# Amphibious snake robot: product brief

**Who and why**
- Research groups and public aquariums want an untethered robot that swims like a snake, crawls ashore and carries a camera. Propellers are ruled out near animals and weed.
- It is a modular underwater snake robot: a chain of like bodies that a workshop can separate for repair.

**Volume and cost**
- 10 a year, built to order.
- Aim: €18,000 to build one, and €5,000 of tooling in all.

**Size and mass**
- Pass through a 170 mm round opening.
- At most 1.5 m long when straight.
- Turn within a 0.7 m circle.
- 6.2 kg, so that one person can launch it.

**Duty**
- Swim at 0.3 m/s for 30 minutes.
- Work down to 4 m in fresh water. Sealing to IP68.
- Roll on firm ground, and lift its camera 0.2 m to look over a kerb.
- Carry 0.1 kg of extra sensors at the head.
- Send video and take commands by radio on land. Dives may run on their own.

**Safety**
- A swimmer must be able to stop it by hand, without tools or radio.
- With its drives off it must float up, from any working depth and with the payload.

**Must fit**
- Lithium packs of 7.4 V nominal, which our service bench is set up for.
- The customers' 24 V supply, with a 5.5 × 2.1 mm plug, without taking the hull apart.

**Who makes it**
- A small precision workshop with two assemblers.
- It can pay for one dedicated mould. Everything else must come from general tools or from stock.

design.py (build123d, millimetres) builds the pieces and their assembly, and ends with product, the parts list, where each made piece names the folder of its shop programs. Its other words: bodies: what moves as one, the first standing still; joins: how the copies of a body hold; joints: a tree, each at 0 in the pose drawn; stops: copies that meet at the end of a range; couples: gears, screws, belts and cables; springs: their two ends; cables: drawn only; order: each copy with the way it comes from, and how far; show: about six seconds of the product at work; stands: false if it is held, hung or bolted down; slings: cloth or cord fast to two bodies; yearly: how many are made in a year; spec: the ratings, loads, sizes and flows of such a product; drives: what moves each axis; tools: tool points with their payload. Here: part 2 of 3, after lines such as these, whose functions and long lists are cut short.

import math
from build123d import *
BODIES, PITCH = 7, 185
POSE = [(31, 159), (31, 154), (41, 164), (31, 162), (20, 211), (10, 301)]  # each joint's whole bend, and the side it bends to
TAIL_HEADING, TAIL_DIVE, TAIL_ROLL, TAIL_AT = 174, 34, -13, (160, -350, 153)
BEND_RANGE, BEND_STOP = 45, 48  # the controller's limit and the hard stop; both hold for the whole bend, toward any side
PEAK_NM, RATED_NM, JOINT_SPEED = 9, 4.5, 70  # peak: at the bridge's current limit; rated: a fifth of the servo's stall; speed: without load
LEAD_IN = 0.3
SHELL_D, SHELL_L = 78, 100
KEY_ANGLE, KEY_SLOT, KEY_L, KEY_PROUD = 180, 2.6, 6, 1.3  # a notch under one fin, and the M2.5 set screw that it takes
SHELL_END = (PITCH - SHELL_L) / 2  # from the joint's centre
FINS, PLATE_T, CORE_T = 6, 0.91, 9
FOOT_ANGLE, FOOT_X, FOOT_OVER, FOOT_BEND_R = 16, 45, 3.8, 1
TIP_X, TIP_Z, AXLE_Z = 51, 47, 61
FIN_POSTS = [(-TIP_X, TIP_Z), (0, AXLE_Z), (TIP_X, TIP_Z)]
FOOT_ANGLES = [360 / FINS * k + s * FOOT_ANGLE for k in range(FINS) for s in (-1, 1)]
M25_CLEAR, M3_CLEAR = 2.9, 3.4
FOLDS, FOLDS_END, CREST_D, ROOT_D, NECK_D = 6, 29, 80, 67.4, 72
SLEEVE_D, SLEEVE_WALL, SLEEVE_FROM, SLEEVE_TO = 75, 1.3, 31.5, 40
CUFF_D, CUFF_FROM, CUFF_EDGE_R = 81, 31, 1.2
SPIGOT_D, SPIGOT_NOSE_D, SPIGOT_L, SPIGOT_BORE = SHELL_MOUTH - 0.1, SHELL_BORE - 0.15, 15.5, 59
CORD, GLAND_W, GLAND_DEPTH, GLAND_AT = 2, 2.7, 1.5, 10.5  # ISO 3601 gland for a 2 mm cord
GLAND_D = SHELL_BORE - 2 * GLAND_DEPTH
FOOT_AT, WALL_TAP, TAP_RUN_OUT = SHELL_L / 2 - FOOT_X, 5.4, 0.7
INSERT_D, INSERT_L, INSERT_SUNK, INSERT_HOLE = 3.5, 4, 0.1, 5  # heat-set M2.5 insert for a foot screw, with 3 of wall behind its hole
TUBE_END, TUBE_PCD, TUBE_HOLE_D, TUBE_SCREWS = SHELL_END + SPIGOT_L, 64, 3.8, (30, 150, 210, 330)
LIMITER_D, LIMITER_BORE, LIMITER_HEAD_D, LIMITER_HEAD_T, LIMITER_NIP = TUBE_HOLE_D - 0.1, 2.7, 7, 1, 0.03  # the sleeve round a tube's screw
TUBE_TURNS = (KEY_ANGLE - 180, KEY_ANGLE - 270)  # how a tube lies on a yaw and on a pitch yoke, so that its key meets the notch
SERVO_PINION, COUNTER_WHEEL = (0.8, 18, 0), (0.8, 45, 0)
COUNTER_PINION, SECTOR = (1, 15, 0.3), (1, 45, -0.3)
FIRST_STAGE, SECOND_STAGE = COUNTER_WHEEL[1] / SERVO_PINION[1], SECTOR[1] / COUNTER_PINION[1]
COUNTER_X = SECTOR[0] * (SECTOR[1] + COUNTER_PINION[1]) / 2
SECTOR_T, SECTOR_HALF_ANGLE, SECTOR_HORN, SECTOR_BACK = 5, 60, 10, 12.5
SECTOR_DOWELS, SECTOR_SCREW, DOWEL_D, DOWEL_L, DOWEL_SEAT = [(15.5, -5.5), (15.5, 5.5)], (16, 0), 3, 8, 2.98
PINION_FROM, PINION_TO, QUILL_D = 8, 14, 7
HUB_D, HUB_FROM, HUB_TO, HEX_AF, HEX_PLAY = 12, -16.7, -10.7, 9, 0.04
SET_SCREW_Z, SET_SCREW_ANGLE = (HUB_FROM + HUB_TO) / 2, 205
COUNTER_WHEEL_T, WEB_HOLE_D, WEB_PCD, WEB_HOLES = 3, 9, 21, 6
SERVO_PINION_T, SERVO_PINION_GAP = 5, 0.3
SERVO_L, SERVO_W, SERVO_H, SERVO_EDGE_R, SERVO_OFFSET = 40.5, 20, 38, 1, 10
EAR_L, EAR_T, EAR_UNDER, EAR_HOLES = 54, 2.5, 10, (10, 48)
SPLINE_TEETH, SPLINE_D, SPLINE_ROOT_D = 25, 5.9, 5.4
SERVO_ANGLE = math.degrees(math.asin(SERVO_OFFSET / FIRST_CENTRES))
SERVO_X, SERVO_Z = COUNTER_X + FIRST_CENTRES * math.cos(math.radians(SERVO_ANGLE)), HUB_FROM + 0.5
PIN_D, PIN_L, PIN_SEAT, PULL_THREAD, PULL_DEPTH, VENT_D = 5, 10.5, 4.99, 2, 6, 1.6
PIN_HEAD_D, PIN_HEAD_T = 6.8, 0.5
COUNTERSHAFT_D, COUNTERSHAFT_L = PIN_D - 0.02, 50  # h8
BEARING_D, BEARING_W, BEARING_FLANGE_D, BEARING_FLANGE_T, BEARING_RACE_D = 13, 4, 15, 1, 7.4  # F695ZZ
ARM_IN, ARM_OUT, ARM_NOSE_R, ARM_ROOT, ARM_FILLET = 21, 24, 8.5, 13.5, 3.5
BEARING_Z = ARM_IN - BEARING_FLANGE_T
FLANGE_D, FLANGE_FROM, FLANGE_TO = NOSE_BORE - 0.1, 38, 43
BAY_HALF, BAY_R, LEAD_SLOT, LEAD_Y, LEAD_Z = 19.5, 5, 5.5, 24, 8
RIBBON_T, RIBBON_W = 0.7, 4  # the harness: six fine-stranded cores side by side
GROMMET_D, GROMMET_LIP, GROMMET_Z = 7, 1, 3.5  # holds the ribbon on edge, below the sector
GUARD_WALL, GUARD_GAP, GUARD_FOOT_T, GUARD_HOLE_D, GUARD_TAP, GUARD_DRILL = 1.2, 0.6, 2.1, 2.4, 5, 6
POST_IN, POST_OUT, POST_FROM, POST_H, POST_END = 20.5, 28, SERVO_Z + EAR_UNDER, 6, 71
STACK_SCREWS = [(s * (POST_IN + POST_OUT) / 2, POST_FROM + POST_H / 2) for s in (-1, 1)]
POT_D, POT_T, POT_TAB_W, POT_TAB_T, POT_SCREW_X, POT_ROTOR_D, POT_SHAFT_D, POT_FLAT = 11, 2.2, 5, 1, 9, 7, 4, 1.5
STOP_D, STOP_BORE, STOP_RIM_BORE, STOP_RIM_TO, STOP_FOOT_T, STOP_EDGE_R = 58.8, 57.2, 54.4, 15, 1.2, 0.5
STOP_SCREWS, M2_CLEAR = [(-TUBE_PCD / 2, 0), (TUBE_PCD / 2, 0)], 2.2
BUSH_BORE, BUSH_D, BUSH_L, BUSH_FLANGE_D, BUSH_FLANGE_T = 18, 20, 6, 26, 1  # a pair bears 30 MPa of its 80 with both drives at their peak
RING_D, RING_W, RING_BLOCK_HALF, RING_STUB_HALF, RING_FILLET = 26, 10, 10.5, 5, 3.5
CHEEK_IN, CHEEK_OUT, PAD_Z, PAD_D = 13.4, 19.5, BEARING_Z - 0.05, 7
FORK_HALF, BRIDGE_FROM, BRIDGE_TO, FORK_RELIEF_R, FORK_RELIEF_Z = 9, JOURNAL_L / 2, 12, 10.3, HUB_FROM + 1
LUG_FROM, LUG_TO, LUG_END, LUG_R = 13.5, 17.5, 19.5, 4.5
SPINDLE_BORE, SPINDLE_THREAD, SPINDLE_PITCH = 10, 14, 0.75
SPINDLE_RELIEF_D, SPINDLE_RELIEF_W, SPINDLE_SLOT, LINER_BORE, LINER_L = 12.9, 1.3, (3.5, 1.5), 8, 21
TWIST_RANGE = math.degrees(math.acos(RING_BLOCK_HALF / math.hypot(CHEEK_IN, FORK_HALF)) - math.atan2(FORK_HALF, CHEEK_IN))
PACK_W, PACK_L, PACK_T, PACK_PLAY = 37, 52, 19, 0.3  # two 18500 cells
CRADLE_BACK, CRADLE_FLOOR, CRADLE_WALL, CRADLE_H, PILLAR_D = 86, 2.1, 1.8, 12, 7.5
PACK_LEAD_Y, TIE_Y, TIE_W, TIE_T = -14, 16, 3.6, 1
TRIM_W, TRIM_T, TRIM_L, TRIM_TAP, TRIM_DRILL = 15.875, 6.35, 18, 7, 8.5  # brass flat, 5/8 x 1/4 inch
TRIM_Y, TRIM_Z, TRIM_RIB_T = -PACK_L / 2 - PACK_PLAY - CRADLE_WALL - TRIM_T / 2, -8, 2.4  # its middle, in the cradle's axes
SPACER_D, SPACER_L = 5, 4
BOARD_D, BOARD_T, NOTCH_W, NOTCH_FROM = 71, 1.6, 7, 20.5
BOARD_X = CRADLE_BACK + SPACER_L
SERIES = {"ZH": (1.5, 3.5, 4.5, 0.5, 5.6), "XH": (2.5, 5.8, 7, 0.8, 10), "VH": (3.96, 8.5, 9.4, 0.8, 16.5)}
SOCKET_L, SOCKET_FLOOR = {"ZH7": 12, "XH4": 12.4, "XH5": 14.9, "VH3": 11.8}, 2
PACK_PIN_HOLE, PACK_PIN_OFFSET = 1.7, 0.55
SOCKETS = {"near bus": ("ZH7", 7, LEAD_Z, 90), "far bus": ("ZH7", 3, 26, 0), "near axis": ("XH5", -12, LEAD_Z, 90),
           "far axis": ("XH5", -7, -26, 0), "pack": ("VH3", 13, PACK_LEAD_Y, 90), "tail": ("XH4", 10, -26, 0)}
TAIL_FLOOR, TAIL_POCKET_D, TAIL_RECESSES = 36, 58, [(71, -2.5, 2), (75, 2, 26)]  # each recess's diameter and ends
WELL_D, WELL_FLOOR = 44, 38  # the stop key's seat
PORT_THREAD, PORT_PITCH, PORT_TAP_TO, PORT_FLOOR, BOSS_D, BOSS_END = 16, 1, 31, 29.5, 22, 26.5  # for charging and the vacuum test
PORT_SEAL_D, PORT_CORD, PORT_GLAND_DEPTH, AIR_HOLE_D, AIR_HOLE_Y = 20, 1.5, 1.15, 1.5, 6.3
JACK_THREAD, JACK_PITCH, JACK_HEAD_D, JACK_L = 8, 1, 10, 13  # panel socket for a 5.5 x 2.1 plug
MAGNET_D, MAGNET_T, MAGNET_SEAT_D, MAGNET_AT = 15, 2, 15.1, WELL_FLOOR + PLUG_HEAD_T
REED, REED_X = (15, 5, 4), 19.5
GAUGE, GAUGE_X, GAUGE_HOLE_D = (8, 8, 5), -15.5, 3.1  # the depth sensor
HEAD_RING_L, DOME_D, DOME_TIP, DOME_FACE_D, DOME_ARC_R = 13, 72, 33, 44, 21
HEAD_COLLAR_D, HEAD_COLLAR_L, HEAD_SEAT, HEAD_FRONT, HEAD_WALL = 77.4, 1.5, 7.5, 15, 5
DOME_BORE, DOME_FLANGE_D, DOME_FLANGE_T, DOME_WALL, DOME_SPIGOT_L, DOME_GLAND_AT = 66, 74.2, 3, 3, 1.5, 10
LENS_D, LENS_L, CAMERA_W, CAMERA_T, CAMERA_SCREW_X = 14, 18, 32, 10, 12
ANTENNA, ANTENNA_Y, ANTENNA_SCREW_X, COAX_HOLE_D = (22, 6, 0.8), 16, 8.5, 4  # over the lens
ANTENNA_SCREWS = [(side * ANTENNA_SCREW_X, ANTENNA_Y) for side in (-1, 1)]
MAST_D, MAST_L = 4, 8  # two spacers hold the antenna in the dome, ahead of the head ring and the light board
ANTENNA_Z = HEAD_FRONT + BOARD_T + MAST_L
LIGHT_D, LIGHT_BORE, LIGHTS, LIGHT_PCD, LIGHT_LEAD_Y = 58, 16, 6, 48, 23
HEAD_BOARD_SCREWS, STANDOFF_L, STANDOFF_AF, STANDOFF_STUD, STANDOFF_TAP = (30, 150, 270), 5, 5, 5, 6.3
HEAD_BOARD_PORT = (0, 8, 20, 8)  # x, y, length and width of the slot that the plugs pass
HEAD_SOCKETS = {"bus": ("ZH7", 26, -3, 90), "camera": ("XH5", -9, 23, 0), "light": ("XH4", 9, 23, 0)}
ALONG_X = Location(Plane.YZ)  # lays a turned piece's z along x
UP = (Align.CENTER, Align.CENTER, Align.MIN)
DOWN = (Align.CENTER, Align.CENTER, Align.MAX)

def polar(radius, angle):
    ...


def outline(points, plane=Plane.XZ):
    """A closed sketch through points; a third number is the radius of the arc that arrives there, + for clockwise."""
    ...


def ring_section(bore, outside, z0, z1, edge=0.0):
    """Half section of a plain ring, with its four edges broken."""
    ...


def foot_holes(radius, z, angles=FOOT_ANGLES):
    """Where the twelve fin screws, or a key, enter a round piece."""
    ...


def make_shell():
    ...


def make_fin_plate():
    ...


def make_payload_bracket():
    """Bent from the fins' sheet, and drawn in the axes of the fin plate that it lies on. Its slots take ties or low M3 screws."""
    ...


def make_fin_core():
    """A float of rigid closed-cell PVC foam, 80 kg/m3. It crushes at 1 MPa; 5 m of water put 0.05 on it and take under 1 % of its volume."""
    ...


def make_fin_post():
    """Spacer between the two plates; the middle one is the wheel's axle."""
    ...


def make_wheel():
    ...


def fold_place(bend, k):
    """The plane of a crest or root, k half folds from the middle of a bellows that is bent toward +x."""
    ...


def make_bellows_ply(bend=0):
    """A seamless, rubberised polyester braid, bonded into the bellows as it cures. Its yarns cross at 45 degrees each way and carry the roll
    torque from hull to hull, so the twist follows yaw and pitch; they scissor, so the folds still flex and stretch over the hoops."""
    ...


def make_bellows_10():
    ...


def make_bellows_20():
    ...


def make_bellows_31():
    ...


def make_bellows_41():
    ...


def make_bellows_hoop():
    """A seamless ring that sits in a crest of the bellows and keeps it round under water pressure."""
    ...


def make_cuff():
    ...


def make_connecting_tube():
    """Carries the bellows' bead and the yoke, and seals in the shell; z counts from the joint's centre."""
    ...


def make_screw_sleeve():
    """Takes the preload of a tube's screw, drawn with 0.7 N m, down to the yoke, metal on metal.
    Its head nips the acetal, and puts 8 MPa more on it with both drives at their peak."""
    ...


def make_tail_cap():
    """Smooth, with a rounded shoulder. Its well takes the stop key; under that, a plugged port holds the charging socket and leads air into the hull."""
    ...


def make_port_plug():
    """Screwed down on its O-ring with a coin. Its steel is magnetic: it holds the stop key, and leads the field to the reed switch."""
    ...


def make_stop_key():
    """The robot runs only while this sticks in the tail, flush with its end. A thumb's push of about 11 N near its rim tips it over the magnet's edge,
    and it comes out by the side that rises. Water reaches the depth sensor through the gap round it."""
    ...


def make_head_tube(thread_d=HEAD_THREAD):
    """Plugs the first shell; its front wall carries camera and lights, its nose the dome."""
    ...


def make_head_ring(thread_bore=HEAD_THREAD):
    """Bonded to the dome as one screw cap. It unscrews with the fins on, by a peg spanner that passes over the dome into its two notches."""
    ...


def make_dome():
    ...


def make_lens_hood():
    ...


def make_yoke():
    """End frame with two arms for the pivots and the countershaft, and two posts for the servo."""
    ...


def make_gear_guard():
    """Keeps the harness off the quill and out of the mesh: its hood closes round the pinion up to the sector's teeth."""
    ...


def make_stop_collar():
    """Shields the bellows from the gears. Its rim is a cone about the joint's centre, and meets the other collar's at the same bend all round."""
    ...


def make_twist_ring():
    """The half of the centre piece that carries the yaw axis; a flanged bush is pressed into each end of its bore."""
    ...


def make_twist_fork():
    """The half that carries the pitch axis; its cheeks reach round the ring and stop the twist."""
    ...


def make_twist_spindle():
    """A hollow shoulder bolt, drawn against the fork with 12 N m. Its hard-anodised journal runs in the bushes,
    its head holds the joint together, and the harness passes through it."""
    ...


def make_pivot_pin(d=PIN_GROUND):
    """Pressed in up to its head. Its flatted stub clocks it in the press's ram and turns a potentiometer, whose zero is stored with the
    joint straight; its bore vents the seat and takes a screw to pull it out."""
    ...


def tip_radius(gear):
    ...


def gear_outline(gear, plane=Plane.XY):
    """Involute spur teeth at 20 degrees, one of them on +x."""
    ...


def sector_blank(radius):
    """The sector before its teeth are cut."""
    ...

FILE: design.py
def make_sector():
    with BuildPart() as sector:
        extrude(gear_outline(SECTOR), SECTOR_T, dir=(0, 0, 1))
        extrude(sector_blank(tip_radius(SECTOR) + 1), SECTOR_T, dir=(0, 0, 1), mode=Mode.INTERSECT)
        with Locations(*SECTOR_DOWELS):
            Hole((DOWEL_D + 0.02) / 2)
        with Locations(SECTOR_SCREW):
            Hole(3 / 2)
    return sector.part


def counter_pinion_section(teeth_r):
    """Half section of the counter pinion, with the given radius where the teeth lie."""
    bore, quill, hub, seat = PIN_D / 2, QUILL_D / 2, HUB_D / 2, HUB_FROM - COUNTER_WHEEL_T
    seat_r = HEX_AF / 2 + 0.6
    return [(bore, LEAD_IN - PAD_Z), (bore + LEAD_IN, -PAD_Z), (quill, -PAD_Z), (quill, seat), (seat_r - 0.9, seat), (seat_r, seat + 0.5), (seat_r, HUB_FROM),
            (hub, HUB_FROM), (hub, HUB_TO), (quill, HUB_TO), (quill, PINION_FROM), (teeth_r, PINION_FROM), (teeth_r, PINION_TO), (quill, PINION_TO),
            (quill, PAD_Z), (bore + LEAD_IN, PAD_Z), (bore, PAD_Z - LEAD_IN)]


def make_counter_pinion():
    """A quill between the countershaft's bearings: pinion, hub and a hexagon for the wheel."""
    with BuildPart() as pinion:
        revolve(outline(counter_pinion_section(HUB_D / 2)), Axis.Z)
        with BuildSketch(Plane.XY.offset(PINION_FROM)):
            add(gear_outline(COUNTER_PINION))
            Circle(QUILL_D / 2 + 1, mode=Mode.SUBTRACT)
        extrude(amount=PINION_TO - PINION_FROM)
        with BuildSketch(Plane.XY.offset(HUB_FROM)):
            Circle(HUB_D)
            RegularPolygon((HEX_AF - HEX_PLAY) / 2, 6, major_radius=False, mode=Mode.SUBTRACT)
        extrude(amount=-COUNTER_WHEEL_T, mode=Mode.SUBTRACT)
        with Locations(Rot(0, 0, SET_SCREW_ANGLE) * Pos(HUB_D / 2, 0, SET_SCREW_Z) * ALONG_X):
            Hole(3 / 2, HUB_D / 2)
    return pinion.part


def make_counter_wheel():
    with BuildPart() as wheel:
        extrude(gear_outline(COUNTER_WHEEL), COUNTER_WHEEL_T, dir=(0, 0, 1))
        with BuildSketch():
            RegularPolygon(HEX_AF / 2, 6, major_radius=False)
            with PolarLocations(WEB_PCD / 2, WEB_HOLES, 30):
                Circle(WEB_HOLE_D / 2)
        extrude(amount=COUNTER_WHEEL_T, mode=Mode.SUBTRACT)
    return wheel.part


def spline_points(play=0.0):
    return [polar(((SPLINE_D, SPLINE_ROOT_D)[k % 2] - play) / 2, 180 * k / SPLINE_TEETH) for k in range(2 * SPLINE_TEETH)]


def make_servo_pinion():
    with BuildPart() as pinion:
        extrude(gear_outline(SERVO_PINION), SERVO_PINION_T, dir=(0, 0, 1))
        extrude(outline(spline_points(), Plane.XY), SERVO_PINION_T, dir=(0, 0, 1), mode=Mode.SUBTRACT)
    return pinion.part


# ---------------------------------------------------------------- electrics

def make_battery_cradle():
    """A tray on the yoke's posts; its back, at z = 0, shields the pack from the board, and its rib takes a trim weight."""
    wide, long = PACK_W + 2 * PACK_PLAY, PACK_L + 2 * PACK_PLAY
    with BuildPart() as cradle:
        with BuildSketch():
            RectangleRounded(wide + 2 * CRADLE_WALL, long + 2 * CRADLE_WALL, 3)
        extrude(amount=-CRADLE_H)
        with BuildSketch():
            with Locations((0, STACK_SCREWS[0][1])):
                SlotCenterToCenter(2 * STACK_SCREWS[1][0], PILLAR_D)
        extrude(amount=POST_END - CRADLE_BACK)
        with Locations((0, 0, -CRADLE_FLOOR)):
            Box(wide, long, PACK_T, align=DOWN, mode=Mode.SUBTRACT)
        with Locations((wide / 2, PACK_LEAD_Y, -CRADLE_H / 2)):
            Box(4 * CRADLE_WALL, NOTCH_W, CRADLE_H, align=DOWN, mode=Mode.SUBTRACT)
        with Locations(*STACK_SCREWS):
            Hole(3 / 2)
        with Locations((TRIM_W / 2, TRIM_Y)):
            Box(TRIM_RIB_T, TRIM_T, CRADLE_H, align=(Align.MIN, Align.CENTER, Align.MAX))
        with Locations(Pos(0, TRIM_Y, TRIM_Z) * ALONG_X):
            Hole(3 / 2)
    return cradle.part


def make_trim_weight():
    """15 g, low in a hull. Lift and level are set by which cradles carry one."""
    with BuildPart() as weight:
        Box(TRIM_W, TRIM_T, TRIM_L)
        with Locations(Pos(TRIM_W / 2, 0, 0) * ALONG_X):
            Hole(2.5 / 2, TRIM_TAP)
            Hole(2.05 / 2, TRIM_DRILL)
    return weight.part


def make_controller_board():
    with BuildPart() as board:
        with BuildSketch():
            Circle(BOARD_D / 2)
            with Locations(*[(side * (NOTCH_FROM + BOARD_D / 2), y) for side, y in ((-1, LEAD_Z), (1, LEAD_Z), (1, PACK_LEAD_Y))]):
                SlotOverall(BOARD_D, NOTCH_W, mode=Mode.SUBTRACT)
            with Locations(*STACK_SCREWS):
                Circle(2.7 / 2, mode=Mode.SUBTRACT)
            with Locations((SOCKETS["pack"][1] - PACK_PIN_OFFSET, PACK_LEAD_Y)):
                with GridLocations(0, SERIES["VH"][0], 1, 3):
                    Circle(PACK_PIN_HOLE / 2, mode=Mode.SUBTRACT)
        extrude(amount=BOARD_T)
    return board.part


def make_head_board():
    with BuildPart() as board:
        with BuildSketch():
            Circle(BOARD_D / 2)
            with Locations(HEAD_BOARD_PORT[:2]):
                SlotOverall(*HEAD_BOARD_PORT[2:], mode=Mode.SUBTRACT)
            with Locations(*[polar(TUBE_PCD / 2, angle) for angle in HEAD_BOARD_SCREWS]):
                Circle(2.7 / 2, mode=Mode.SUBTRACT)
        extrude(amount=BOARD_T)
    return board.part


def make_light_board():
    with BuildPart() as board:
        with BuildSketch():
            Circle(LIGHT_D / 2)
            Circle(LIGHT_BORE / 2, mode=Mode.SUBTRACT)
            with Locations((0, ANTENNA_Y)):
                Circle(COAX_HOLE_D / 2, mode=Mode.SUBTRACT)
            with Locations(*ANTENNA_SCREWS):
                Circle(M2_CLEAR / 2, mode=Mode.SUBTRACT)
            with Locations((-CAMERA_SCREW_X, 0), (CAMERA_SCREW_X, 0)):
                Circle(2.7 / 2, mode=Mode.SUBTRACT)
        extrude(amount=BOARD_T)
    return board.part


# ---------------------------------------------------------------- bought parts

def shank_section(d, length):
    return [(0, -length), (0.38 * d, -length), (d / 2, 0.12 * d - length), (d / 2, 0)]


def make_pan_screw(d, length):
    """ISO 7045, cross recess."""
    high = {2: 1.6, 2.5: 2.1}[d]
    with BuildPart() as screw:
        revolve(outline([*shank_section(d, length), (d, 0), (d, 0.42 * high), (0.58 * d, high, -0.8 * high), (0, high)]), Axis.Z)
        with BuildSketch(Plane.XY.offset(high)):
            Rectangle(d, 0.24 * d)
            Rectangle(0.24 * d, d)
        extrude(amount=-high / 2, mode=Mode.SUBTRACT)
    return screw.part


def make_cap_screw(d, length):
    """ISO 4762."""
    head, key = {2: (3.8, 1.5), 2.5: (4.5, 2), 3: (5.5, 2.5)}[d]
    with BuildPart() as screw:
        revolve(outline([*shank_section(d, length), (head / 2, 0), (head / 2, 0.9 * d), (head / 2 - 0.1 * d, d), (0, d)]), Axis.Z)
        with BuildSketch(Plane.XY.offset(d)):
            RegularPolygon(key / 2, 6, major_radius=False)
        extrude(amount=-0.55 * d, mode=Mode.SUBTRACT)
    return screw.part


def make_sector_screw():
    """ISO 7380, M3 x 8; the yoke's arm passes over its low head."""
    with BuildPart() as screw:
        revolve(outline([*shank_section(3, 8), (2.85, 0), (2.85, 0.25), (1.2, 1.65, -3.5), (0, 1.65)]), Axis.Z)
        with BuildSketch(Plane.XY.offset(1.65)):
            RegularPolygon(1, 6, major_radius=False)
        extrude(amount=-1, mode=Mode.SUBTRACT)
    return screw.part


def make_pinion_screw():
    """Flanged button head, M3 x 6."""
    with BuildPart() as screw:
        revolve(outline([*shank_section(3, 6), (3.45, 0), (3.45, 0.6), (2.6, 0.6), (1.3, 1.65, -2.5), (0, 1.65)]), Axis.Z)
        with BuildSketch(Plane.XY.offset(1.65)):
            RegularPolygon(1, 6, major_radius=False)
        extrude(amount=-1, mode=Mode.SUBTRACT)
    return screw.part


def make_set_screw(d, length):
    """ISO 4026."""
    with BuildPart() as screw:
        revolve(outline([*shank_section(d, length), (0, 0)]), Axis.Z)
        with BuildSketch():
            RegularPolygon({2.5: 1.3, 3: 1.5}[d] / 2, 6, major_radius=False)
        extrude(amount=-1.2, mode=Mode.SUBTRACT)
    return screw.part


def make_dowel(d, length):
    """ISO 2338."""
    with BuildPart() as dowel:
        Cylinder(d / 2, length, align=UP)
        chamfer(dowel.edges().filter_by(GeomType.CIRCLE), 0.1 * d)
    return dowel.part


def make_plain_ring(bore, outside, z0, z1, edge=0.0):
    with BuildPart() as ring:
        revolve(outline(ring_section(bore, outside, z0, z1, edge)), Axis.Z)
    return ring.part


def make_bearing_outer():
    with BuildPart() as ring:
        Cylinder(BEARING_D / 2, BEARING_W, align=UP)
        chamfer(ring.edges().sort_by(Axis.Z)[-1], LEAD_IN)
        Cylinder(BEARING_FLANGE_D / 2, BEARING_FLANGE_T, align=UP)
        Hole(BEARING_RACE_D / 2 + 0.05)
    return ring.part


def make_twist_bush():
    """ISO 3547 flanged bush; the underside of its flange is z = 0."""
    with BuildPart() as bush:
        Cylinder(BUSH_D / 2, BUSH_L - BUSH_FLANGE_T, align=DOWN)
        chamfer(bush.edges().sort_by(Axis.Z)[0], LEAD_IN)
        Cylinder(BUSH_FLANGE_D / 2, BUSH_FLANGE_T, align=UP)
        Hole(BUSH_BORE / 2)
    return bush.part


def make_o_ring(gland_d):
    """Stretched onto its gland, and squeezed evenly between floor and bore."""
    with BuildPart() as ring:
        Torus((gland_d + GLAND_DEPTH) / 2, CORD / 2)
    return ring.part


def make_port_seal():
    with BuildPart() as ring:
        Torus((PORT_SEAL_D - PORT_CORD) / 2, PORT_CORD / 2)
    return ring.part


def make_magnet():
    with BuildPart() as magnet:
        Cylinder(MAGNET_D / 2, MAGNET_T, align=UP)
        chamfer(magnet.edges().filter_by(GeomType.CIRCLE), 0.2)
    return magnet.part


def make_grommet():
    with BuildPart() as grommet:
        revolve(outline(ring_section(0, GROMMET_D, FLANGE_FROM - GROMMET_LIP, FLANGE_TO + GROMMET_LIP)), Axis.Z)
        chamfer(grommet.edges().filter_by(GeomType.CIRCLE), LEAD_IN)
        revolve(outline(ring_section(LEAD_SLOT, GROMMET_D, FLANGE_FROM, FLANGE_TO)), Axis.Z, mode=Mode.SUBTRACT)
        Box(RIBBON_T, RIBBON_W, 2 * FLANGE_TO, align=UP, mode=Mode.SUBTRACT)
    return grommet.part


def make_antenna():
    with BuildPart() as antenna:
        Box(*ANTENNA, align=UP)
        with Locations((-ANTENNA_SCREW_X, 0), (ANTENNA_SCREW_X, 0)):
            Hole(M2_CLEAR / 2)
    return antenna.part


def make_servo_case():
    """The top of the case is z = 0; the output lies SERVO_OFFSET along y."""
    with BuildPart() as case:
        Box(SERVO_W, SERVO_L, SERVO_H, align=DOWN)
        fillet(case.edges().filter_by(Axis.X), SERVO_EDGE_R)
        with BuildSketch(Plane.XY.offset(-EAR_UNDER)):
            RectangleRounded(SERVO_W - 2, EAR_L, 2)
            with GridLocations(*EAR_HOLES, 2, 2):
                Circle(M3_CLEAR / 2, mode=Mode.SUBTRACT)
        extrude(amount=EAR_T)
        with Locations((0, SERVO_OFFSET)):
            Hole(8.1 / 2, 6)
    return case.part


def make_servo_output():
    with BuildPart() as shaft:
        with Locations((0, 0, SERVO_PINION_GAP)):
            Cylinder(8 / 2, 6.2, align=DOWN)
        extrude(outline(spline_points(0.02), Plane.XY.offset(SERVO_PINION_GAP)), SERVO_PINION_T - 0.5, dir=(0, 0, 1))
        with Locations((0, 0, SERVO_PINION_GAP + SERVO_PINION_T)):
            Hole(3 / 2, 8)
    return shaft.part


def make_pot_case():
    with BuildPart() as case:
        Cylinder(POT_D / 2, POT_T, align=UP)
        fillet(case.edges().sort_by(Axis.Z)[-1], 1)
        with BuildSketch():
            with Locations((POT_SCREW_X / 2, 0)):
                SlotCenterToCenter(POT_SCREW_X, POT_TAB_W)
        extrude(amount=POT_TAB_T)
        Hole(POT_ROTOR_D / 2 + 0.05)
        with Locations((POT_SCREW_X, 0)):
            Hole(2.4 / 2)
    return case.part


def make_pot_rotor():
    with BuildPart() as rotor:
        with BuildSketch(Plane.XY.offset(PIN_HEAD_T)):
            Circle(POT_ROTOR_D / 2)
            Circle((POT_SHAFT_D - 0.04) / 2, mode=Mode.SUBTRACT)
            with Locations((POT_FLAT, 0)):
                Rectangle(1, POT_SHAFT_D, align=(Align.MIN, Align.CENTER))
        extrude(amount=POT_T - PIN_HEAD_T)
    return rotor.part


def make_battery():
    with BuildPart() as pack:
        Box(PACK_W, PACK_L, PACK_T, align=DOWN)
        fillet(pack.edges().filter_by(Axis.Y), 8)
    return pack.part


def make_battery_tie():
    """A cable tie round cradle and pack, in the cradle's axes."""
    def loop(out):
        side, top, corner = PACK_W / 2 + PACK_PLAY + CRADLE_WALL + out, -CRADLE_FLOOR - PACK_T - out, 8 + out
        return outline([(-side, out), (side, out), (side, top + corner), (side - corner, top, corner), (corner - side, top), (-side, top + corner, corner)])
    with BuildPart() as tie:
        extrude(loop(TIE_T), TIE_W / 2, both=True)
        extrude(loop(0), TIE_W / 2, both=True, mode=Mode.SUBTRACT)
    return tie.part


def plug_outline(kind):
    """A plug's body with its two key ribs."""
    pitch, width, _, wall, _ = SERIES[kind[:2]]
    with BuildSketch(Plane.XY.offset(SOCKET_FLOOR)) as sketch:
        Rectangle(SOCKET_L[kind] - 2 * wall, width - 2 * wall)
        with GridLocations((int(kind[2:]) - 1) * pitch, 0, 2, 1):
            Rectangle(1, width / 2, align=(Align.CENTER, Align.MIN))
    return sketch.sketch


def make_socket(kind):
    _, width, height, _, _ = SERIES[kind[:2]]
    with BuildPart() as socket:
        Box(SOCKET_L[kind], width, height, align=UP)
        extrude(plug_outline(kind), height, mode=Mode.SUBTRACT)
    return socket.part


def make_plug(kind):
    _, width, _, _, top = SERIES[kind[:2]]
    with BuildPart() as plug:
        extrude(plug_outline(kind), top - SOCKET_FLOOR)
        with Locations((0, 0, top)):
            Box(SOCKET_L[kind], width, 1, align=DOWN)
    return plug.part


def make_standoff():
    with BuildPart() as standoff:
        with BuildSketch():
            RegularPolygon(STANDOFF_AF / 2, 6, major_radius=False)
        extrude(amount=STANDOFF_L)
        Cylinder(2.5 / 2, STANDOFF_STUD, align=DOWN)
        with Locations((0, 0, STANDOFF_L)):
            Hole(2.5 / 2, STANDOFF_L - 0.8)
    return standoff.part


def make_camera():
    with BuildPart() as camera:
        with BuildSketch():
            RectangleRounded(CAMERA_W, 0.7 * CAMERA_W, 3)
        extrude(amount=-CAMERA_T)
        lens = LENS_D / 2
        revolve(outline([(0, 0), (lens, 0), (lens, LENS_L), (lens - 1, LENS_L), (lens - 2, LENS_L - 1.5), (0, LENS_L - 0.5, -13)]), Axis.Z)
        with Locations((-CAMERA_SCREW_X, 0), (CAMERA_SCREW_X, 0)):
            Hole(2.5 / 2, 7)
    return camera.part


def make_charging_socket():
    with BuildPart() as socket:
        Cylinder(JACK_HEAD_D / 2, 2, align=UP)
        Cylinder(JACK_THREAD / 2, 8, align=DOWN)
        Cylinder(6.5 / 2, JACK_L, align=DOWN)
        revolve(outline(ring_section(2, 5.6, -7.5, 2)), Axis.Z, mode=Mode.SUBTRACT)
    return socket.part


def make_reed_switch():
    with BuildPart() as switch:
        Box(*REED, align=DOWN)
        fillet(switch.edges().filter_by(Axis.Z), 1)
    return switch.part


def make_depth_sensor():
    with BuildPart() as sensor:
        Box(*GAUGE, align=DOWN)
        Cylinder((GAUGE_HOLE_D - 0.1) / 2, WELL_FLOOR - TAIL_FLOOR, align=UP)
    return sensor.part


# ---------------------------------------------------------------- where everything lies

def joint_angles(bend, side):
    """Yaw, twist and pitch that bend a joint toward one side without wringing its bellows."""
    ahead, across = polar(1, bend)
    left, up = polar(across, side)
    yaw, pitch = math.atan2(left, ahead), -math.asin(up)
    return [math.degrees(a) for a in (yaw, 2 * math.atan(math.tan(yaw / 2) * math.tan(pitch / 2)), pitch)]


def stop_angles(twist, other):
    """The two angles of a driven axis at which the stop collars meet, given the twist and the angle of the joint's other axis."""
    ahead, across = polar(1, other)
    aside = across * math.sin(math.radians(twist))
    reach = math.acos(math.cos(math.radians(BEND_STOP)) / math.hypot(ahead, aside))
    return [math.degrees(side * reach - math.atan2(aside, ahead)) for side in (-1, 1)]


# A hull's x points to the head. Each joint has two drives: yaw on the hull behind it, pitch on the hull ahead.
HULLS = [Pos(*TAIL_AT) * Rot(0, 0, TAIL_HEADING) * Rot(0, TAIL_DIVE, 0) * Rot(TAIL_ROLL, 0, 0)]
YOKES, SWINGS, BELLOWS = [], [], []
for bend, side in POSE:
    yaw, twist, pitch = joint_angles(bend, side)
    behind = HULLS[-1] * Pos(PITCH / 2, 0, 0)
    ahead = behind * Rot(0, 0, yaw) * Rot(twist, 0, 0) * Rot(0, pitch, 0)
    HULLS.append(ahead * Pos(PITCH / 2, 0, 0))
    YOKES += [behind * Rot(0, 0, 180), ahead * Rot(-90, 0, 0)]
    SWINGS += [yaw, -pitch]
    heading = (behind.inverse() * HULLS[-1]).position  # the bellows lies midway between its two hulls
    toward, half_bend = math.degrees(math.atan2(heading.Z, heading.Y)), heading.get_angle(Axis.X.direction) / 2
    BELLOWS.append((bend, behind * Rot(toward, 0, 0) * Rot(0, 0, half_bend) * ALONG_X))

TAIL = HULLS[0] * Rot(0, 0, 180) * Pos(SHELL_L / 2, 0, 0) * ALONG_X
HEAD = HULLS[-1] * Pos(SHELL_L / 2, 0, 0) * ALONG_X
FIN_PLACES = [hull * Rot(360 / FINS * k - 90, 0, 0) for hull in HULLS for k in range(FINS)]
PLATES = [fin * Rot(0, 0, turn) for fin in FIN_PLACES for turn in (0, 180)]
ACROSS = Rot(-90, 0, 0)  # lays z along a fin's y
BRACKET = PLATES[-2]  # the plate under the payload's bracket: on a lower fin of the head hull, facing the other lower fin

WHEELS = [fin * Pos(0, 0, AXLE_Z) * ACROSS for fin in FIN_PLACES]
FIN_SCREWS = [plate * Pos(x, CORE_T / 2 + PLATE_T * (1 + (plate is BRACKET and x >= 0)), z) * ACROSS for plate in PLATES for x, z in FIN_POSTS]
FOOT_SCREWS = [plate * Rot(-FOOT_ANGLE, 0, 0) * Pos(x, 0, SHELL_D / 2 + PLATE_T) for plate in PLATES for x in (-FOOT_X, FOOT_X)]

DRIVES = range(len(YOKES))
FLIP = Rot(180, 0, 0)
CENTRES = [yoke * Rot(0, 0, swing) for yoke, swing in zip(YOKES, SWINGS)]
COUNTERS = [yoke * Pos(COUNTER_X, 0, 0) * Rot(0, 0, math.remainder(-SECOND_STAGE * swing, 360 / COUNTER_PINION[1])) for yoke, swing in zip(YOKES, SWINGS)]
SERVOS = [yoke * Pos(SERVO_X, 0, SERVO_Z) * Rot(0, 180, 0) for yoke in YOKES]
OUTPUTS = [yoke * Pos(SERVO_X, SERVO_OFFSET, SERVO_Z) * Rot(0, 0, SERVO_ANGLE + 180 / SERVO_PINION[1] + FIRST_STAGE * (SERVO_ANGLE + SECOND_STAGE * swing)) * FLIP
           for yoke, swing in zip(YOKES, SWINGS)]
BEARINGS = [yoke * Pos(x, 0, 0) * Rot(turn, 0, 0) * Pos(0, 0, BEARING_Z) for yoke in YOKES for x in (0, COUNTER_X) for turn in (0, 180)]
TUBES = [yoke * ALONG_X * Rot(0, 0, TUBE_TURNS[i % 2]) for i, yoke in enumerate(YOKES)]
LIMITERS = [yoke * ALONG_X * Pos(*polar(TUBE_PCD / 2, angle), TUBE_END - LIMITER_NIP) for yoke in YOKES for angle in TUBE_SCREWS]
KEYS = [tube * place for tube in TUBES for place in foot_holes(SPIGOT_D / 2 + KEY_PROUD, SHELL_END + FOOT_AT, [0])]
KEYS += [HEAD * place for place in foot_holes(SPIGOT_D / 2 + KEY_PROUD, -FOOT_AT, [KEY_ANGLE])]
INSERTS = [tube * place for tube in TUBES for place in foot_holes(SPIGOT_D / 2 - INSERT_SUNK, SHELL_END + FOOT_AT)]
INSERTS += [HEAD * place for place in foot_holes(SPIGOT_D / 2 - INSERT_SUNK, -FOOT_AT)]
HOOPS = [place * fold_place(bend, k) for bend, place in BELLOWS for k in range(1 - FOLDS, FOLDS, 2)]
TWISTS = [centre * ALONG_X for centre in CENTRES[::2]]
CARRIERS = [*DRIVES[::2], DRIVES[-1]]  # the drive whose yoke carries each hull's pack and board
CRADLES = [YOKES[i] * Pos(CRADLE_BACK, 0, 0) * ALONG_X for i in CARRIERS]
# The robot displaces 7.22 litres and weighs 6.9 kg; at 5 m and full bend the bellows lose 0.13 litres at most. Every cradle has a seat for a
# trim weight; in fresh water the one in the tail levels it.
TRIM = CRADLES[0] * Pos(0, TRIM_Y, TRIM_Z)
BOARDS = [YOKES[i] * Pos(BOARD_X, 0, 0) * ALONG_X for i in CARRIERS]
HEAD_BOARD = HEAD * Pos(0, 0, -SPIGOT_L - STANDOFF_L) * Rot(0, 180, 0)
STANDOFFS = [HEAD_BOARD * Pos(*polar(TUBE_PCD / 2, angle), -STANDOFF_L) for angle in HEAD_BOARD_SCREWS]

# Every connector: its board, kind, place, and whether it has a plug. The end hulls have no far drive; the tail's depth sensor takes that socket.
PLUGGED = {"tail": [0], "far bus": range(1, BODIES), "far axis": range(BODIES - 1)}
CONNECTORS = [(f"Controller board-{b + 1}", kind, board * Pos(x, y, BOARD_T) * Rot(0, 0, turn), b in PLUGGED.get(use, range(BODIES)))
              for b, board in enumerate(BOARDS) for use, (kind, x, y, turn) in SOCKETS.items()]
CONNECTORS += [("Head board-1", kind, HEAD_BOARD * Pos(x, y, BOARD_T) * Rot(0, 0, turn), True) for kind, x, y, turn in HEAD_SOCKETS.values()]


def sockets(kind):
    return [place for _, its, place, _ in CONNECTORS if its == kind]


def plugs(kind):
    return [place for _, its, place, used in CONNECTORS if its == kind and used]


def copies(piece, places):
    return [place * piece for place in places]


if __name__ == "__main__":
    assembly = Compound(children=[
        *copies(make_shell(), [hull * ALONG_X for hull in HULLS]),  # Shell
        *copies(make_fin_plate(), PLATES),  # Fin plate
        *copies(make_fin_core(), [fin * Pos(0, CORE_T / 2, 0) * Rot(90, 0, 0) for fin in FIN_PLACES]),  # Fin core
        *copies(make_fin_post(), [fin * Pos(x, 0, z) * ACROSS for fin in FIN_PLACES for x, z in FIN_POSTS]),  # Fin post
        *copies(make_wheel(), WHEELS),  # Wheel
        *copies(make_pan_screw(2.5, 5), FIN_SCREWS),  # Fin screw
        BRACKET * make_payload_bracket(),  # Payload bracket-1
        *copies(make_pan_screw(2.5, 6), FOOT_SCREWS),  # Foot screw
        *copies(make_plain_ring(2.5, INSERT_D, -INSERT_L, 0), INSERTS),  # Thread insert
        *copies(make_bellows_10(), [place for bend, place in BELLOWS if bend == 10]),  # Bellows 10
        *copies(make_bellows_20(), [place for bend, place in BELLOWS if bend == 20]),  # Bellows 20
        *copies(make_bellows_31(), [place for bend, place in BELLOWS if bend == 31]),  # Bellows 31
        *copies(make_bellows_41(), [place for bend, place in BELLOWS if bend == 41]),  # Bellows 41
        *copies(make_bellows_ply(10), [place for bend, place in BELLOWS if bend == 10]),  # Bellows ply 10
        *copies(make_bellows_ply(20), [place for bend, place in BELLOWS if bend == 20]),  # Bellows ply 20
        *copies(make_bellows_ply(31), [place for bend, place in BELLOWS if bend == 31]),  # Bellows ply 31
        *copies(make_bellows_ply(41), [place for bend, place in BELLOWS if bend == 41]),  # Bellows ply 41
        *copies(make_bellows_hoop(), HOOPS),  # Bellows hoop
        *copies(make_cuff(), [yoke * Pos(CUFF_FROM, 0, 0) * ALONG_X for yoke in YOKES]),  # Cuff
        *copies(make_connecting_tube(), TUBES),  # Connecting tube
        *copies(make_set_screw(2.5, KEY_L), KEYS),  # Key screw
        *copies(make_o_ring(GLAND_D), [hull * ALONG_X * Pos(0, 0, s * (SHELL_L / 2 - GLAND_AT - GLAND_W / 2)) for hull in HULLS for s in (-1, 1)]),  # Hull seal
        *copies(make_screw_sleeve(), LIMITERS),  # Screw sleeve
        *copies(make_cap_screw(2.5, 20), [sleeve * Pos(0, 0, LIMITER_HEAD_T) for sleeve in LIMITERS]),  # Tube screw
        *copies(make_yoke(), YOKES),  # Yoke
        *copies(make_gear_guard(), YOKES),  # Gear guard
        *copies(make_cap_screw(2, 6), [yoke * ALONG_X * Pos(x, y, FLANGE_FROM - GUARD_FOOT_T) * FLIP for yoke in YOKES for x, y in STACK_SCREWS]),  # Guard screw
        *copies(make_stop_collar(), [yoke * ALONG_X for yoke in YOKES]),  # Stop collar
        *copies(make_cap_screw(2, 6), [yoke * ALONG_X * Pos(x, y, FLANGE_FROM - STOP_FOOT_T) * FLIP for yoke in YOKES for x, y in STOP_SCREWS]),  # Collar screw
        *copies(make_grommet(), [yoke * ALONG_X * Pos(LEAD_Y, GROMMET_Z) for yoke in YOKES]),  # Grommet
        *copies(make_bearing_outer(), BEARINGS),  # Bearing outer ring
        *copies(make_plain_ring(PIN_D, BEARING_RACE_D, 0, BEARING_W), BEARINGS),  # Bearing inner ring
        *copies(make_twist_ring(), CENTRES[::2]),  # Twist ring
        *copies(make_twist_fork(), CENTRES[1::2]),  # Twist fork
        *copies(make_twist_bush(), [twist * Rot(turn, 0, 0) * Pos(0, 0, RING_W / 2) for twist in TWISTS for turn in (0, 180)]),  # Twist bush
        *copies(make_twist_spindle(), TWISTS),  # Twist spindle
        *copies(make_plain_ring(LINER_BORE, SPINDLE_BORE - 0.04, -BRIDGE_TO, LINER_L - BRIDGE_TO, LEAD_IN), TWISTS),  # Harness bush
        *copies(make_pivot_pin(), [centre * Rot(turn, 0, 0) * Pos(0, 0, ARM_OUT - PIN_L) for centre in CENTRES for turn in (0, 180)]),  # Pivot pin
        *copies(make_sector(), [centre * Pos(0, 0, LUG_FROM - SECTOR_T) for centre in CENTRES]),  # Sector
        *copies(make_dowel(DOWEL_D, DOWEL_L), [centre * Pos(x, y, LUG_TO - DOWEL_L) for centre in CENTRES for x, y in SECTOR_DOWELS]),  # Sector dowel
        *copies(make_sector_screw(), [centre * Pos(*SECTOR_SCREW, LUG_TO) for centre in CENTRES]),  # Sector screw
        *copies(make_counter_pinion(), COUNTERS),  # Counter pinion
        *copies(make_counter_wheel(), [shaft * Pos(0, 0, HUB_FROM - COUNTER_WHEEL_T) for shaft in COUNTERS]),  # Counter wheel
        *copies(make_dowel(COUNTERSHAFT_D, COUNTERSHAFT_L), [shaft * Pos(0, 0, -COUNTERSHAFT_L / 2) for shaft in COUNTERS]),  # Countershaft
        *copies(make_set_screw(3, 4), [shaft * Rot(0, 0, SET_SCREW_ANGLE) * Pos(PIN_D / 2 + 4, 0, SET_SCREW_Z) * ALONG_X for shaft in COUNTERS]),  # Set screw
        *copies(make_servo_case(), SERVOS),  # Servo case
        *copies(make_servo_output(), OUTPUTS),  # Servo output
        *copies(make_cap_screw(3, 8), [servo * ear * Pos(0, 0, EAR_T - EAR_UNDER) for servo in SERVOS for ear in GridLocations(*EAR_HOLES, 2, 2)]),  # Servo screw
        *copies(make_servo_pinion(), [output * Pos(0, 0, SERVO_PINION_GAP) for output in OUTPUTS]),  # Servo pinion
        *copies(make_pinion_screw(), [output * Pos(0, 0, SERVO_PINION_GAP + SERVO_PINION_T) for output in OUTPUTS]),  # Pinion screw
        *copies(make_pot_case(), [yoke * Pos(0, 0, ARM_OUT) for yoke in YOKES]),  # Potentiometer case
        *copies(make_pot_rotor(), [centre * Pos(0, 0, ARM_OUT) for centre in CENTRES]),  # Potentiometer rotor
        *copies(make_pan_screw(2, 4), [yoke * Pos(POT_SCREW_X, 0, ARM_OUT + POT_TAB_T) for yoke in YOKES]),  # Sensor screw
        *copies(make_battery_cradle(), CRADLES),  # Battery cradle
        *copies(make_battery(), [cradle * Pos(0, 0, -CRADLE_FLOOR) for cradle in CRADLES]),  # Battery
        *copies(make_battery_tie(), [cradle * Pos(0, TIE_Y, 0) for cradle in CRADLES]),  # Battery tie
        TRIM * make_trim_weight(),  # Trim weight-1
        TRIM * Pos(TRIM_W / 2 + TRIM_RIB_T, 0, 0) * ALONG_X * make_pan_screw(2.5, 8),  # Trim screw-1
        *copies(make_plain_ring(2.7, SPACER_D, 0, SPACER_L), [cradle * Pos(x, y) for cradle in CRADLES for x, y in STACK_SCREWS]),  # Board spacer
        *copies(make_controller_board(), BOARDS),  # Controller board
        *copies(make_cap_screw(2.5, 25), [board * Pos(x, y, BOARD_T) for board in BOARDS for x, y in STACK_SCREWS]),  # Board screw
        *copies(make_socket("XH4"), sockets("XH4")),  # Socket XH4
        *copies(make_socket("XH5"), sockets("XH5")),  # Socket XH5
        *copies(make_socket("VH3"), sockets("VH3")),  # Socket VH3
        *copies(make_socket("ZH7"), sockets("ZH7")),  # Socket ZH7
        *copies(make_plug("XH4"), plugs("XH4")),  # Plug XH4
        *copies(make_plug("XH5"), plugs("XH5")),  # Plug XH5
        *copies(make_plug("VH3"), plugs("VH3")),  # Plug VH3
        *copies(make_plug("ZH7"), plugs("ZH7")),  # Plug ZH7
        TAIL * make_tail_cap(),  # Tail cap-1
        TAIL * Pos(REED_X, 0, TAIL_FLOOR) * make_reed_switch(),  # Main switch-1
        TAIL * Pos(GAUGE_X, 0, TAIL_FLOOR) * make_depth_sensor(),  # Depth sensor-1
        TAIL * Pos(0, 0, PORT_FLOOR) * make_charging_socket(),  # Charging socket-1
        TAIL * Pos(0, 0, WELL_FLOOR - PORT_GLAND_DEPTH / 2) * make_port_seal(),  # Port seal-1
        TAIL * Pos(0, 0, WELL_FLOOR) * make_port_plug(),  # Port plug-1
        TAIL * Pos(0, 0, MAGNET_AT) * make_magnet(),  # Key magnet-1
        TAIL * make_stop_key(),  # Stop key-1
        HEAD * make_head_tube(),  # Head tube-1
        HEAD * make_head_ring(),  # Head ring-1
        HEAD * make_dome(),  # Dome-1
        HEAD * Pos(0, 0, DOME_TIP) * make_lens_hood(),  # Lens hood-1
        HEAD * Pos(0, 0, DOME_GLAND_AT + GLAND_W / 2) * make_o_ring(DOME_BORE - 2 * GLAND_DEPTH),  # Dome seal-1
        HEAD * Pos(0, 0, HEAD_FRONT - HEAD_WALL) * make_camera(),  # Camera-1
        HEAD * Pos(0, ANTENNA_Y, ANTENNA_Z) * make_antenna(),  # Antenna-1
        *copies(make_plain_ring(M2_CLEAR, MAST_D, -MAST_L, 0), [HEAD * Pos(x, y, ANTENNA_Z) for x, y in ANTENNA_SCREWS]),  # Antenna spacer
        *copies(make_pan_screw(2, 16), [HEAD * Pos(x, y, ANTENNA_Z + ANTENNA[2]) for x, y in ANTENNA_SCREWS]),  # Antenna screw
        HEAD * Pos(0, 0, HEAD_FRONT) * make_light_board(),  # Light board-1
        *copies(make_cap_screw(2.5, 12), [HEAD * Pos(s * CAMERA_SCREW_X, 0, HEAD_FRONT + BOARD_T) for s in (-1, 1)]),  # Camera screw
        HEAD_BOARD * make_head_board(),  # Head board-1
        *copies(make_standoff(), STANDOFFS),  # Standoff
        *copies(make_pan_screw(2.5, 5), [place * Pos(0, 0, STANDOFF_L + BOARD_T) for place in STANDOFFS]),  # Standoff screw
    ])


# ---------------------------------------------------------------- the product

def named(piece, index, count=1):
    """The copies of a piece that belong to one fin, drive, joint or hull."""
    return [f"{piece}-{index * count + k + 1}" for k in range(count)]


def one(piece, index):
    return f"{piece}-{index + 1}"


def point(frame, x=0.0, y=0.0, z=0.0):
    return [round(v, 4) for v in (frame * Pos(x, y, z)).position]


def way(frame, x, y, z):
    return [round(v, 7) for v in (frame * Pos(x, y, z)).position - frame.position]


def put(names, frame, direction, travel):
    return {"put": names, "from": way(frame, *direction), "travel": travel}


def hinge(name, on, moves, frame, axis, **more):
    return {"name": name, "type": "hinge", "on": on, "moves": moves, "at": point(frame), "axis": way(frame, *axis), **more}


def hull_of(drive):
    return f"hull {(drive + 1) // 2 + 1}"


def axis_of(drive):
    return f"{('yaw', 'pitch')[drive % 2]} {drive // 2 + 1}"


def centre_of(drive):
    return f"{('ring', 'fork')[drive % 2]} {drive // 2 + 1}"


def bellows_of(joint):
    """A joint's bellows, and its ply."""
    bends = [bend for bend, _ in POSE]
    return [one(f"{piece} {bends[joint]}", bends[:joint].count(bends[joint])) for piece in ("Bellows", "Bellows ply")]


X, Y, Z, BACK_X, BACK_Y, BACK_Z = (1, 0, 0), (0, 1, 0), (0, 0, 1), (-1, 0, 0), (0, -1, 0), (0, 0, -1)
MIDDLE = BODIES // 2
bodies = {f"hull {b + 1}": named("Shell", b) + named("Hull seal", b, 2) for b in sorted(range(BODIES), key=lambda b: abs(b - MIDDLE))}
joints, stops, couples, drives, slings, springs, order = [], [], [], [], [], [], []
joins = []  # the foot screws are greased; the twist spindles and the other screws in metal have medium threadlocker, which is not listed

# The three axes of each joint, from the middle hull outward
for k in sorted(range(len(POSE)), key=lambda k: abs(k + 0.5 - MIDDLE)):
    yaw, twist, pitch = joint_angles(*POSE[k])
    collars, halves = named("Stop collar", k, 2), [one("Twist fork", k), one("Twist ring", k)]
    chain = [(axis_of(2 * k), hull_of(2 * k), centre_of(2 * k), YOKES[2 * k], Z, yaw, stop_angles(twist, pitch), collars),
             (f"twist {k + 1}", centre_of(2 * k), centre_of(2 * k + 1), CENTRES[2 * k + 1], X, twist, (-TWIST_RANGE, TWIST_RANGE), halves),
             (axis_of(2 * k + 1), centre_of(2 * k + 1), hull_of(2 * k + 1), YOKES[2 * k + 1], Z, pitch, stop_angles(twist, yaw), collars)]
    outward = 1 if k >= MIDDLE else -1
    for name, behind, ahead, frame, axis, now, ends, pair in chain[::outward]:
        reach = [round(end - now, 1) for end in ends]
        joints.append(hinge(name, *(behind, ahead)[::outward], frame, [outward * v for v in axis], range=reach))
        stops += [{"joint": name, "at": end, "between": pair} for end in reach]

# Each drive: servo, two spur stages, pivots and potentiometer
for i in DRIVES:
    name, hull, yoke = axis_of(i), hull_of(i), YOKES[i]
    half, outer, inner = one(("Twist ring", "Twist fork")[i % 2], i // 2), named("Bearing outer ring", i, 4), named("Bearing inner ring", i, 4)
    bodies[hull] += [one(piece, i) for piece in ("Yoke", "Stop collar", "Grommet", "Connecting tube", "Key screw", "Cuff", "Servo case", "Potentiometer case", "Sensor screw")]
    bodies[hull] += outer + named("Tube screw", i, 4) + named("Screw sleeve", i, 4) + named("Servo screw", i, 4) + named("Collar screw", i, 2)
    bodies[hull] += named("Gear guard", i) + named("Guard screw", i, 2)
    bodies[centre_of(i)] = [half, *inner[:2], *named("Pivot pin", i, 2), *named("Sector dowel", i, 2)]
    bodies[centre_of(i)] += [one(piece, i) for piece in ("Sector", "Sector screw", "Potentiometer rotor")]
    bodies[f"{name} countershaft"] = inner[2:] + [one(piece, i) for piece in ("Counter pinion", "Counter wheel", "Countershaft", "Set screw")]
    bodies[f"{name} servo"] = [one(piece, i) for piece in ("Servo output", "Servo pinion", "Pinion screw")]
    joins += [[ring, one("Yoke", i), "press"] for ring in outer]
    joins += [[ring, pin, "press"] for ring, pin in zip(inner, named("Pivot pin", i, 2))]
    joins += [[pin, half, "press"] for pin in named("Pivot pin", i, 2) + named("Sector dowel", i, 2)]
    joins += [[ring, one("Countershaft", i), "glue"] for ring in inner[2:]]  # a light retaining compound: the shaft can be driven out
    joins += [[one("Counter wheel", i), one("Counter pinion", i), "glue"],  # the hexagon carries the torque
              [one("Grommet", i), one("Yoke", i), "snap"],
              [one("Potentiometer rotor", i), one("Pivot pin", 2 * i), "press"]]  # pushed on by hand and driven by the flat
    joints += [hinge(f"{name} countershaft", hull, f"{name} countershaft", COUNTERS[i], Z), hinge(f"{name} servo", hull, f"{name} servo", OUTPUTS[i], BACK_Z)]
    couples += [{"follows": f"{name} countershaft", "drive": name, "ratio": SECOND_STAGE * (-1, 1)[i % 2], "between": [one("Counter pinion", i), one("Sector", i)]},
                {"follows": f"{name} servo", "drive": f"{name} countershaft", "ratio": -FIRST_STAGE, "between": [one("Servo pinion", i), one("Counter wheel", i)]}]
    drives.append({"joint": name, "by": [one("Servo case", i), one("Servo output", i)], "rated": RATED_NM, "peak": PEAK_NM, "speed": JOINT_SPEED, "brake": False})

# Every foot screw has a metal thread: a stainless insert in the acetal tubes, or the tail cap's own
FEET, TUBE_NAMES = len(FOOT_ANGLES), [*named("Connecting tube", 0, len(TUBES)), "Head tube-1"]
for i, tube in enumerate(TUBE_NAMES):
    bodies[hull_of(i)] += named("Thread insert", i, FEET)
    joins += [[insert, tube, "press"] for insert in named("Thread insert", i, FEET)]  # knurled, and pressed in hot

# Sockets and plugs
fitted = {}
for board, kind, _, used in CONNECTORS:
    hull = f"hull {BODIES if board == 'Head board-1' else board[-1]}"
    count = lambda piece: sum(name.startswith(piece) for pair in fitted.values() for names in pair for name in names)
    socket, plug = one(f"Socket {kind}", count(f"Socket {kind}")), one(f"Plug {kind}", count(f"Plug {kind}"))
    fitted.setdefault(board, ([], []))[0].append(socket)
    bodies[hull].append(socket)
    joins.append([socket, board, "solder"])
    if used:
        fitted[board][1].append(plug)
        bodies[hull].append(plug)
        joins.append([plug, socket, "press"])  # pushed in by hand, and held by its contacts and locking ramps


def board_steps(board, frame):
    return [{"group": board.lower(), "steps": [{"put": [board]}, put(fitted[board][0], frame, Z, 10)]}, put(["@" + board.lower()], frame, Z, 20)]


def sector_steps(i):
    return [put(named("Sector", i), CENTRES[i], X, 15), put(named("Sector dowel", i, 2), CENTRES[i], Z, 15), put(named("Sector screw", i), CENTRES[i], Z, 15)]


def yoke_steps(i):
    """A yoke is fitted with its countershaft, guard and collar, then pinned to the centre piece. A draw bolt pulls each bearing into its seat."""
    yoke, name = YOKES[i], axis_of(i)
    bearings = [{"put": [outer, inner], "path": [way(yoke, 0, 0, (-8, 8)[k % 2]), way(yoke, -50, 0, 0)]}
                for k, (outer, inner) in enumerate(zip(named("Bearing outer ring", i, 4), named("Bearing inner ring", i, 4)))]
    return [{"group": f"{name} yoke", "steps": [
                {"put": named("Yoke", i)}, *bearings,
                {"group": f"{name} cluster", "steps": [{"put": named("Counter pinion", i)}, put(named("Counter wheel", i), yoke, BACK_Z, 10)]},
                put([f"@{name} cluster"], yoke, BACK_X, 60),
                put(named("Countershaft", i), yoke, Z, 55),
                put(named("Set screw", i), COUNTERS[i], (*polar(1, SET_SCREW_ANGLE), 0), 45),
                put(named("Gear guard", i), yoke, BACK_X, 50),
                put(named("Guard screw", i, 2), yoke, BACK_X, 35),
                put(named("Stop collar", i), yoke, BACK_X, 50),
                put(named("Collar screw", i, 2), yoke, BACK_X, 35)]},
            put([f"@{name} yoke"], yoke, X, 40),
            put(named("Pivot pin", 2 * i), yoke, Z, 15),
            put(named("Pivot pin", 2 * i + 1), yoke, BACK_Z, 15),
            put([one("Potentiometer case", i), one("Potentiometer rotor", i)], yoke, Z, 15),
            put(named("Sensor screw", i), yoke, Z, 15)]


def servo_steps(i):
    yoke = YOKES[i]
    return [{"put": named("Grommet", i), "path": [way(yoke, 0, -10, 0), way(yoke, 40, 0, 0)]},
            put([one("Servo case", i), one("Servo output", i)], yoke, X, 35),
            put(named("Servo screw", i, 4), yoke, BACK_Z, 30),
            put(named("Servo pinion", i), yoke, BACK_Z, 15),
            put(named("Pinion screw", i), yoke, BACK_Z, 15)]


def hoop_step(k, fold):
    """A hoop passes over the nearer yoke."""
    yoke = YOKES[2 * k + (2 * fold >= FOLDS)]
    to_axis = (yoke * Pos(FOLDS_END, 0, 0)).position - HOOPS[k * FOLDS + fold].position
    return {"put": named("Bellows hoop", k * FOLDS + fold), "path": [[round(v, 3) for v in to_axis], way(yoke, 60, 0, 0)]}


def tube_steps(i):
    """The inserts are melted into a bare tube."""
    return [{"put": [TUBE_NAMES[i]]}, *[put(named("Thread insert", k), INSERTS[k], Z, 10) for k in range(i * FEET, (i + 1) * FEET)]]


def foot_steps(f, end):
    """The two screws of a fin at the tail end (0) or the head end (1) of its shell."""
    return [put(named("Foot screw", k), FOOT_SCREWS[k], Z, 15) for k in (4 * f + end, 4 * f + 3 - end)]


def fin_steps(b):
    """A hull's six fins are built aside, and screwed on at their tail ends. These screws stay in, and hold the module together."""
    steps = []
    for f in range(b * FINS, (b + 1) * FINS):
        fin, plates, screws = FIN_PLACES[f], named("Fin plate", f, 2), named("Fin screw", f, 6)
        steps += [{"group": f"fin {f + 1}", "steps": [
                      {"put": plates[:1]}, put(named("Fin post", f, 3), fin, BACK_Y, 10),
                      *([put(["Payload bracket-1"], fin, Y, 10)] if fin is FIN_PLACES[-1] else []), put(screws[:3], fin, Y, 15),
                      put(named("Fin core", f) + named("Wheel", f), fin, BACK_Y, 10), put(plates[1:], fin, BACK_Y, 10), put(screws[3:], fin, BACK_Y, 15)]},
                  put([f"@fin {f + 1}"], fin, Z, 30), *foot_steps(f, 0)]
    return steps


def coupling_steps(b):
    """The greased screws at a shell's head end lock the next module in it. With them out, that module draws out with this hull's pack and board,
    and all fins stay on."""
    return [step for f in range(b * FINS, (b + 1) * FINS) for step in foot_steps(f, 1)]


def sealing_steps(i):
    """Tube, cuff, key and greased seal close one end of a joint; a carrier then takes its hull's pack and board."""
    yoke = YOKES[i]
    steps = [{"group": f"tube {i + 1}", "steps": tube_steps(i)},
             put([f"@tube {i + 1}"], yoke, X, 45), put(named("Screw sleeve", i, 4), yoke, X, 30), put(named("Tube screw", i, 4), yoke, X, 35),
             put(named("Cuff", i), yoke, X, 45), put(named("Key screw", i), KEYS[i], Z, 10), put(named("Hull seal", i + 1), yoke, X, 25)]
    if i in CARRIERS:
        b = CARRIERS.index(i)
        board = one("Controller board", b)
        steps += [{"group": f"pack {b + 1}", "steps": [{"put": named("Battery cradle", b)}, put(named("Battery", b), yoke, BACK_X, 20),
                                                       {"put": named("Battery tie", b), "in_place": "tied"}]},
                  put([f"@pack {b + 1}"], yoke, X, 20), put(named("Board spacer", b, 2), yoke, X, 10), *board_steps(board, BOARDS[b]),
                  put(named("Board screw", b, 2), yoke, X, 35),
                  put(fitted[board][1], yoke, X, 12)]  # the plugs from the hull's other end go in just before the shell is closed
    if i == CARRIERS[0]:
        steps += [put(["Trim weight-1"], TRIM, BACK_Y, 15), put(["Trim screw-1"], TRIM, X, 25)]
    return steps

# The tail
bodies["hull 1"] += ["Tail cap-1", "Main switch-1", "Depth sensor-1", "Charging socket-1", "Port seal-1", "Port plug-1", "Key magnet-1", "Stop key-1",
                     "Trim weight-1", "Trim screw-1"]
joins += [["Main switch-1", "Tail cap-1", "glue"], ["Depth sensor-1", "Tail cap-1", "glue"],  # epoxy, which also seals the sensor's nozzle
          ["Key magnet-1", "Stop key-1", "glue"], ["Key magnet-1", "Port plug-1", "magnet"]]
order += [{"put": ["Tail cap-1"]}, put(["Main switch-1", "Depth sensor-1"], TAIL, BACK_Z, 60), put(["Charging socket-1"], TAIL, Z, 30),
          put(["Hull seal-1"], TAIL, BACK_Z, 10), put(["Shell-1"], TAIL, BACK_Z, 20), *fin_steps(0)]

# A module is a joint with the finned shell ahead of it. Each is built aside, plugged into the last shell and locked there
for k in range(len(POSE)):
    ring, (bellows, ply), hoops = CENTRES[2 * k], bellows_of(k), named("Bellows hoop", k, FOLDS)
    bodies[centre_of(2 * k)] += named("Twist bush", k, 2)
    bodies[centre_of(2 * k + 1)] += [one("Twist spindle", k), one("Harness bush", k)]
    bodies[hull_of(2 * k + (k < MIDDLE))] += [bellows, ply, *hoops]
    ends = [[hull_of(i), point(YOKES[i], SLEEVE_TO)] for i in (2 * k, 2 * k + 1)]
    slings.append([bellows, ends[0][0], ends[1][0]])  # a rubber bellows, clamped to both hulls; it folds, but is never taut
    springs += [{"copy": name, "from": ends[0], "to": ends[1]} for name in (bellows, ply, *hoops)]
    joins.append([bellows, ply, "overmould"])
    joins += [[bush, one("Twist ring", k), "press"] for bush in named("Twist bush", k, 2)] + [[one("Harness bush", k), one("Twist spindle", k), "glue"]]
    steps = [{"put": named("Twist fork", k)}, *sector_steps(2 * k + 1), *yoke_steps(2 * k + 1),  # the fork is still empty: an anvil backs each cheek for its pin
             {"group": f"bushed ring {k + 1}", "steps": [{"put": named("Twist ring", k)}, put(named("Twist bush", 2 * k), ring, X, 22),
                                                         put(named("Twist bush", 2 * k + 1), ring, BACK_X, 8)]},
             put([f"@bushed ring {k + 1}"], ring, X, 25), put(named("Twist spindle", k), ring, X, 34), put(named("Harness bush", k), ring, X, 34)]
    steps += [*sector_steps(2 * k), *yoke_steps(2 * k),
              # Here the finished harness goes through the spindle and both gear bays, plug first, and is laid into the yokes' slots
              *servo_steps(2 * k), *servo_steps(2 * k + 1),
              *[hoop_step(k, fold) for fold in sorted(range(FOLDS), key=lambda fold: abs(2 * fold + 1 - FOLDS))],
              {"group": f"bellows {k + 1}", "steps": [{"put": [ply]}, {"put": [bellows], "in_place": "poured"}]},  # the rubber flows round the ply in the mould
              {"put": [f"@bellows {k + 1}"], "in_place": "threaded"},  # stretched over the hoops, which a comb holds, while the joint is straight
              # The cuffs set the twist's zero: they go on while a jig holds the joint straight and untwisted, with the bellows' seats free of grease
              *sealing_steps(2 * k), *sealing_steps(2 * k + 1), put(named("Shell", k + 1), HULLS[k + 1], X, 65), *fin_steps(k + 1)]
    order += [{"group": f"module {k + 1}", "steps": steps}, put([f"@module {k + 1}"], HULLS[k], X, 80), *coupling_steps(k)]

for b in range(BODIES):
    bodies[f"hull {b + 1}"] += [one(piece, b) for piece in ("Battery cradle", "Battery", "Battery tie", "Controller board")]
    bodies[f"hull {b + 1}"] += named("Board spacer", b, 2) + named("Board screw", b, 2)
    joins += [[one("Battery tie", b), one(piece, b), "tie"] for piece in ("Battery cradle", "Battery")]

# The head
bodies[f"hull {BODIES}"] += ["Head tube-1", "Dome seal-1", "Camera-1", "Light board-1", "Head board-1",
                             "Payload bracket-1", "Antenna-1", *named("Antenna spacer", 0, 2), *named("Antenna screw", 0, 2), one("Key screw", len(YOKES)),
                             *named("Camera screw", 0, 2), *named("Standoff", 0, 3), *named("Standoff screw", 0, 3)]
bodies["cap"] = ["Head ring-1", "Dome-1", "Lens hood-1"]
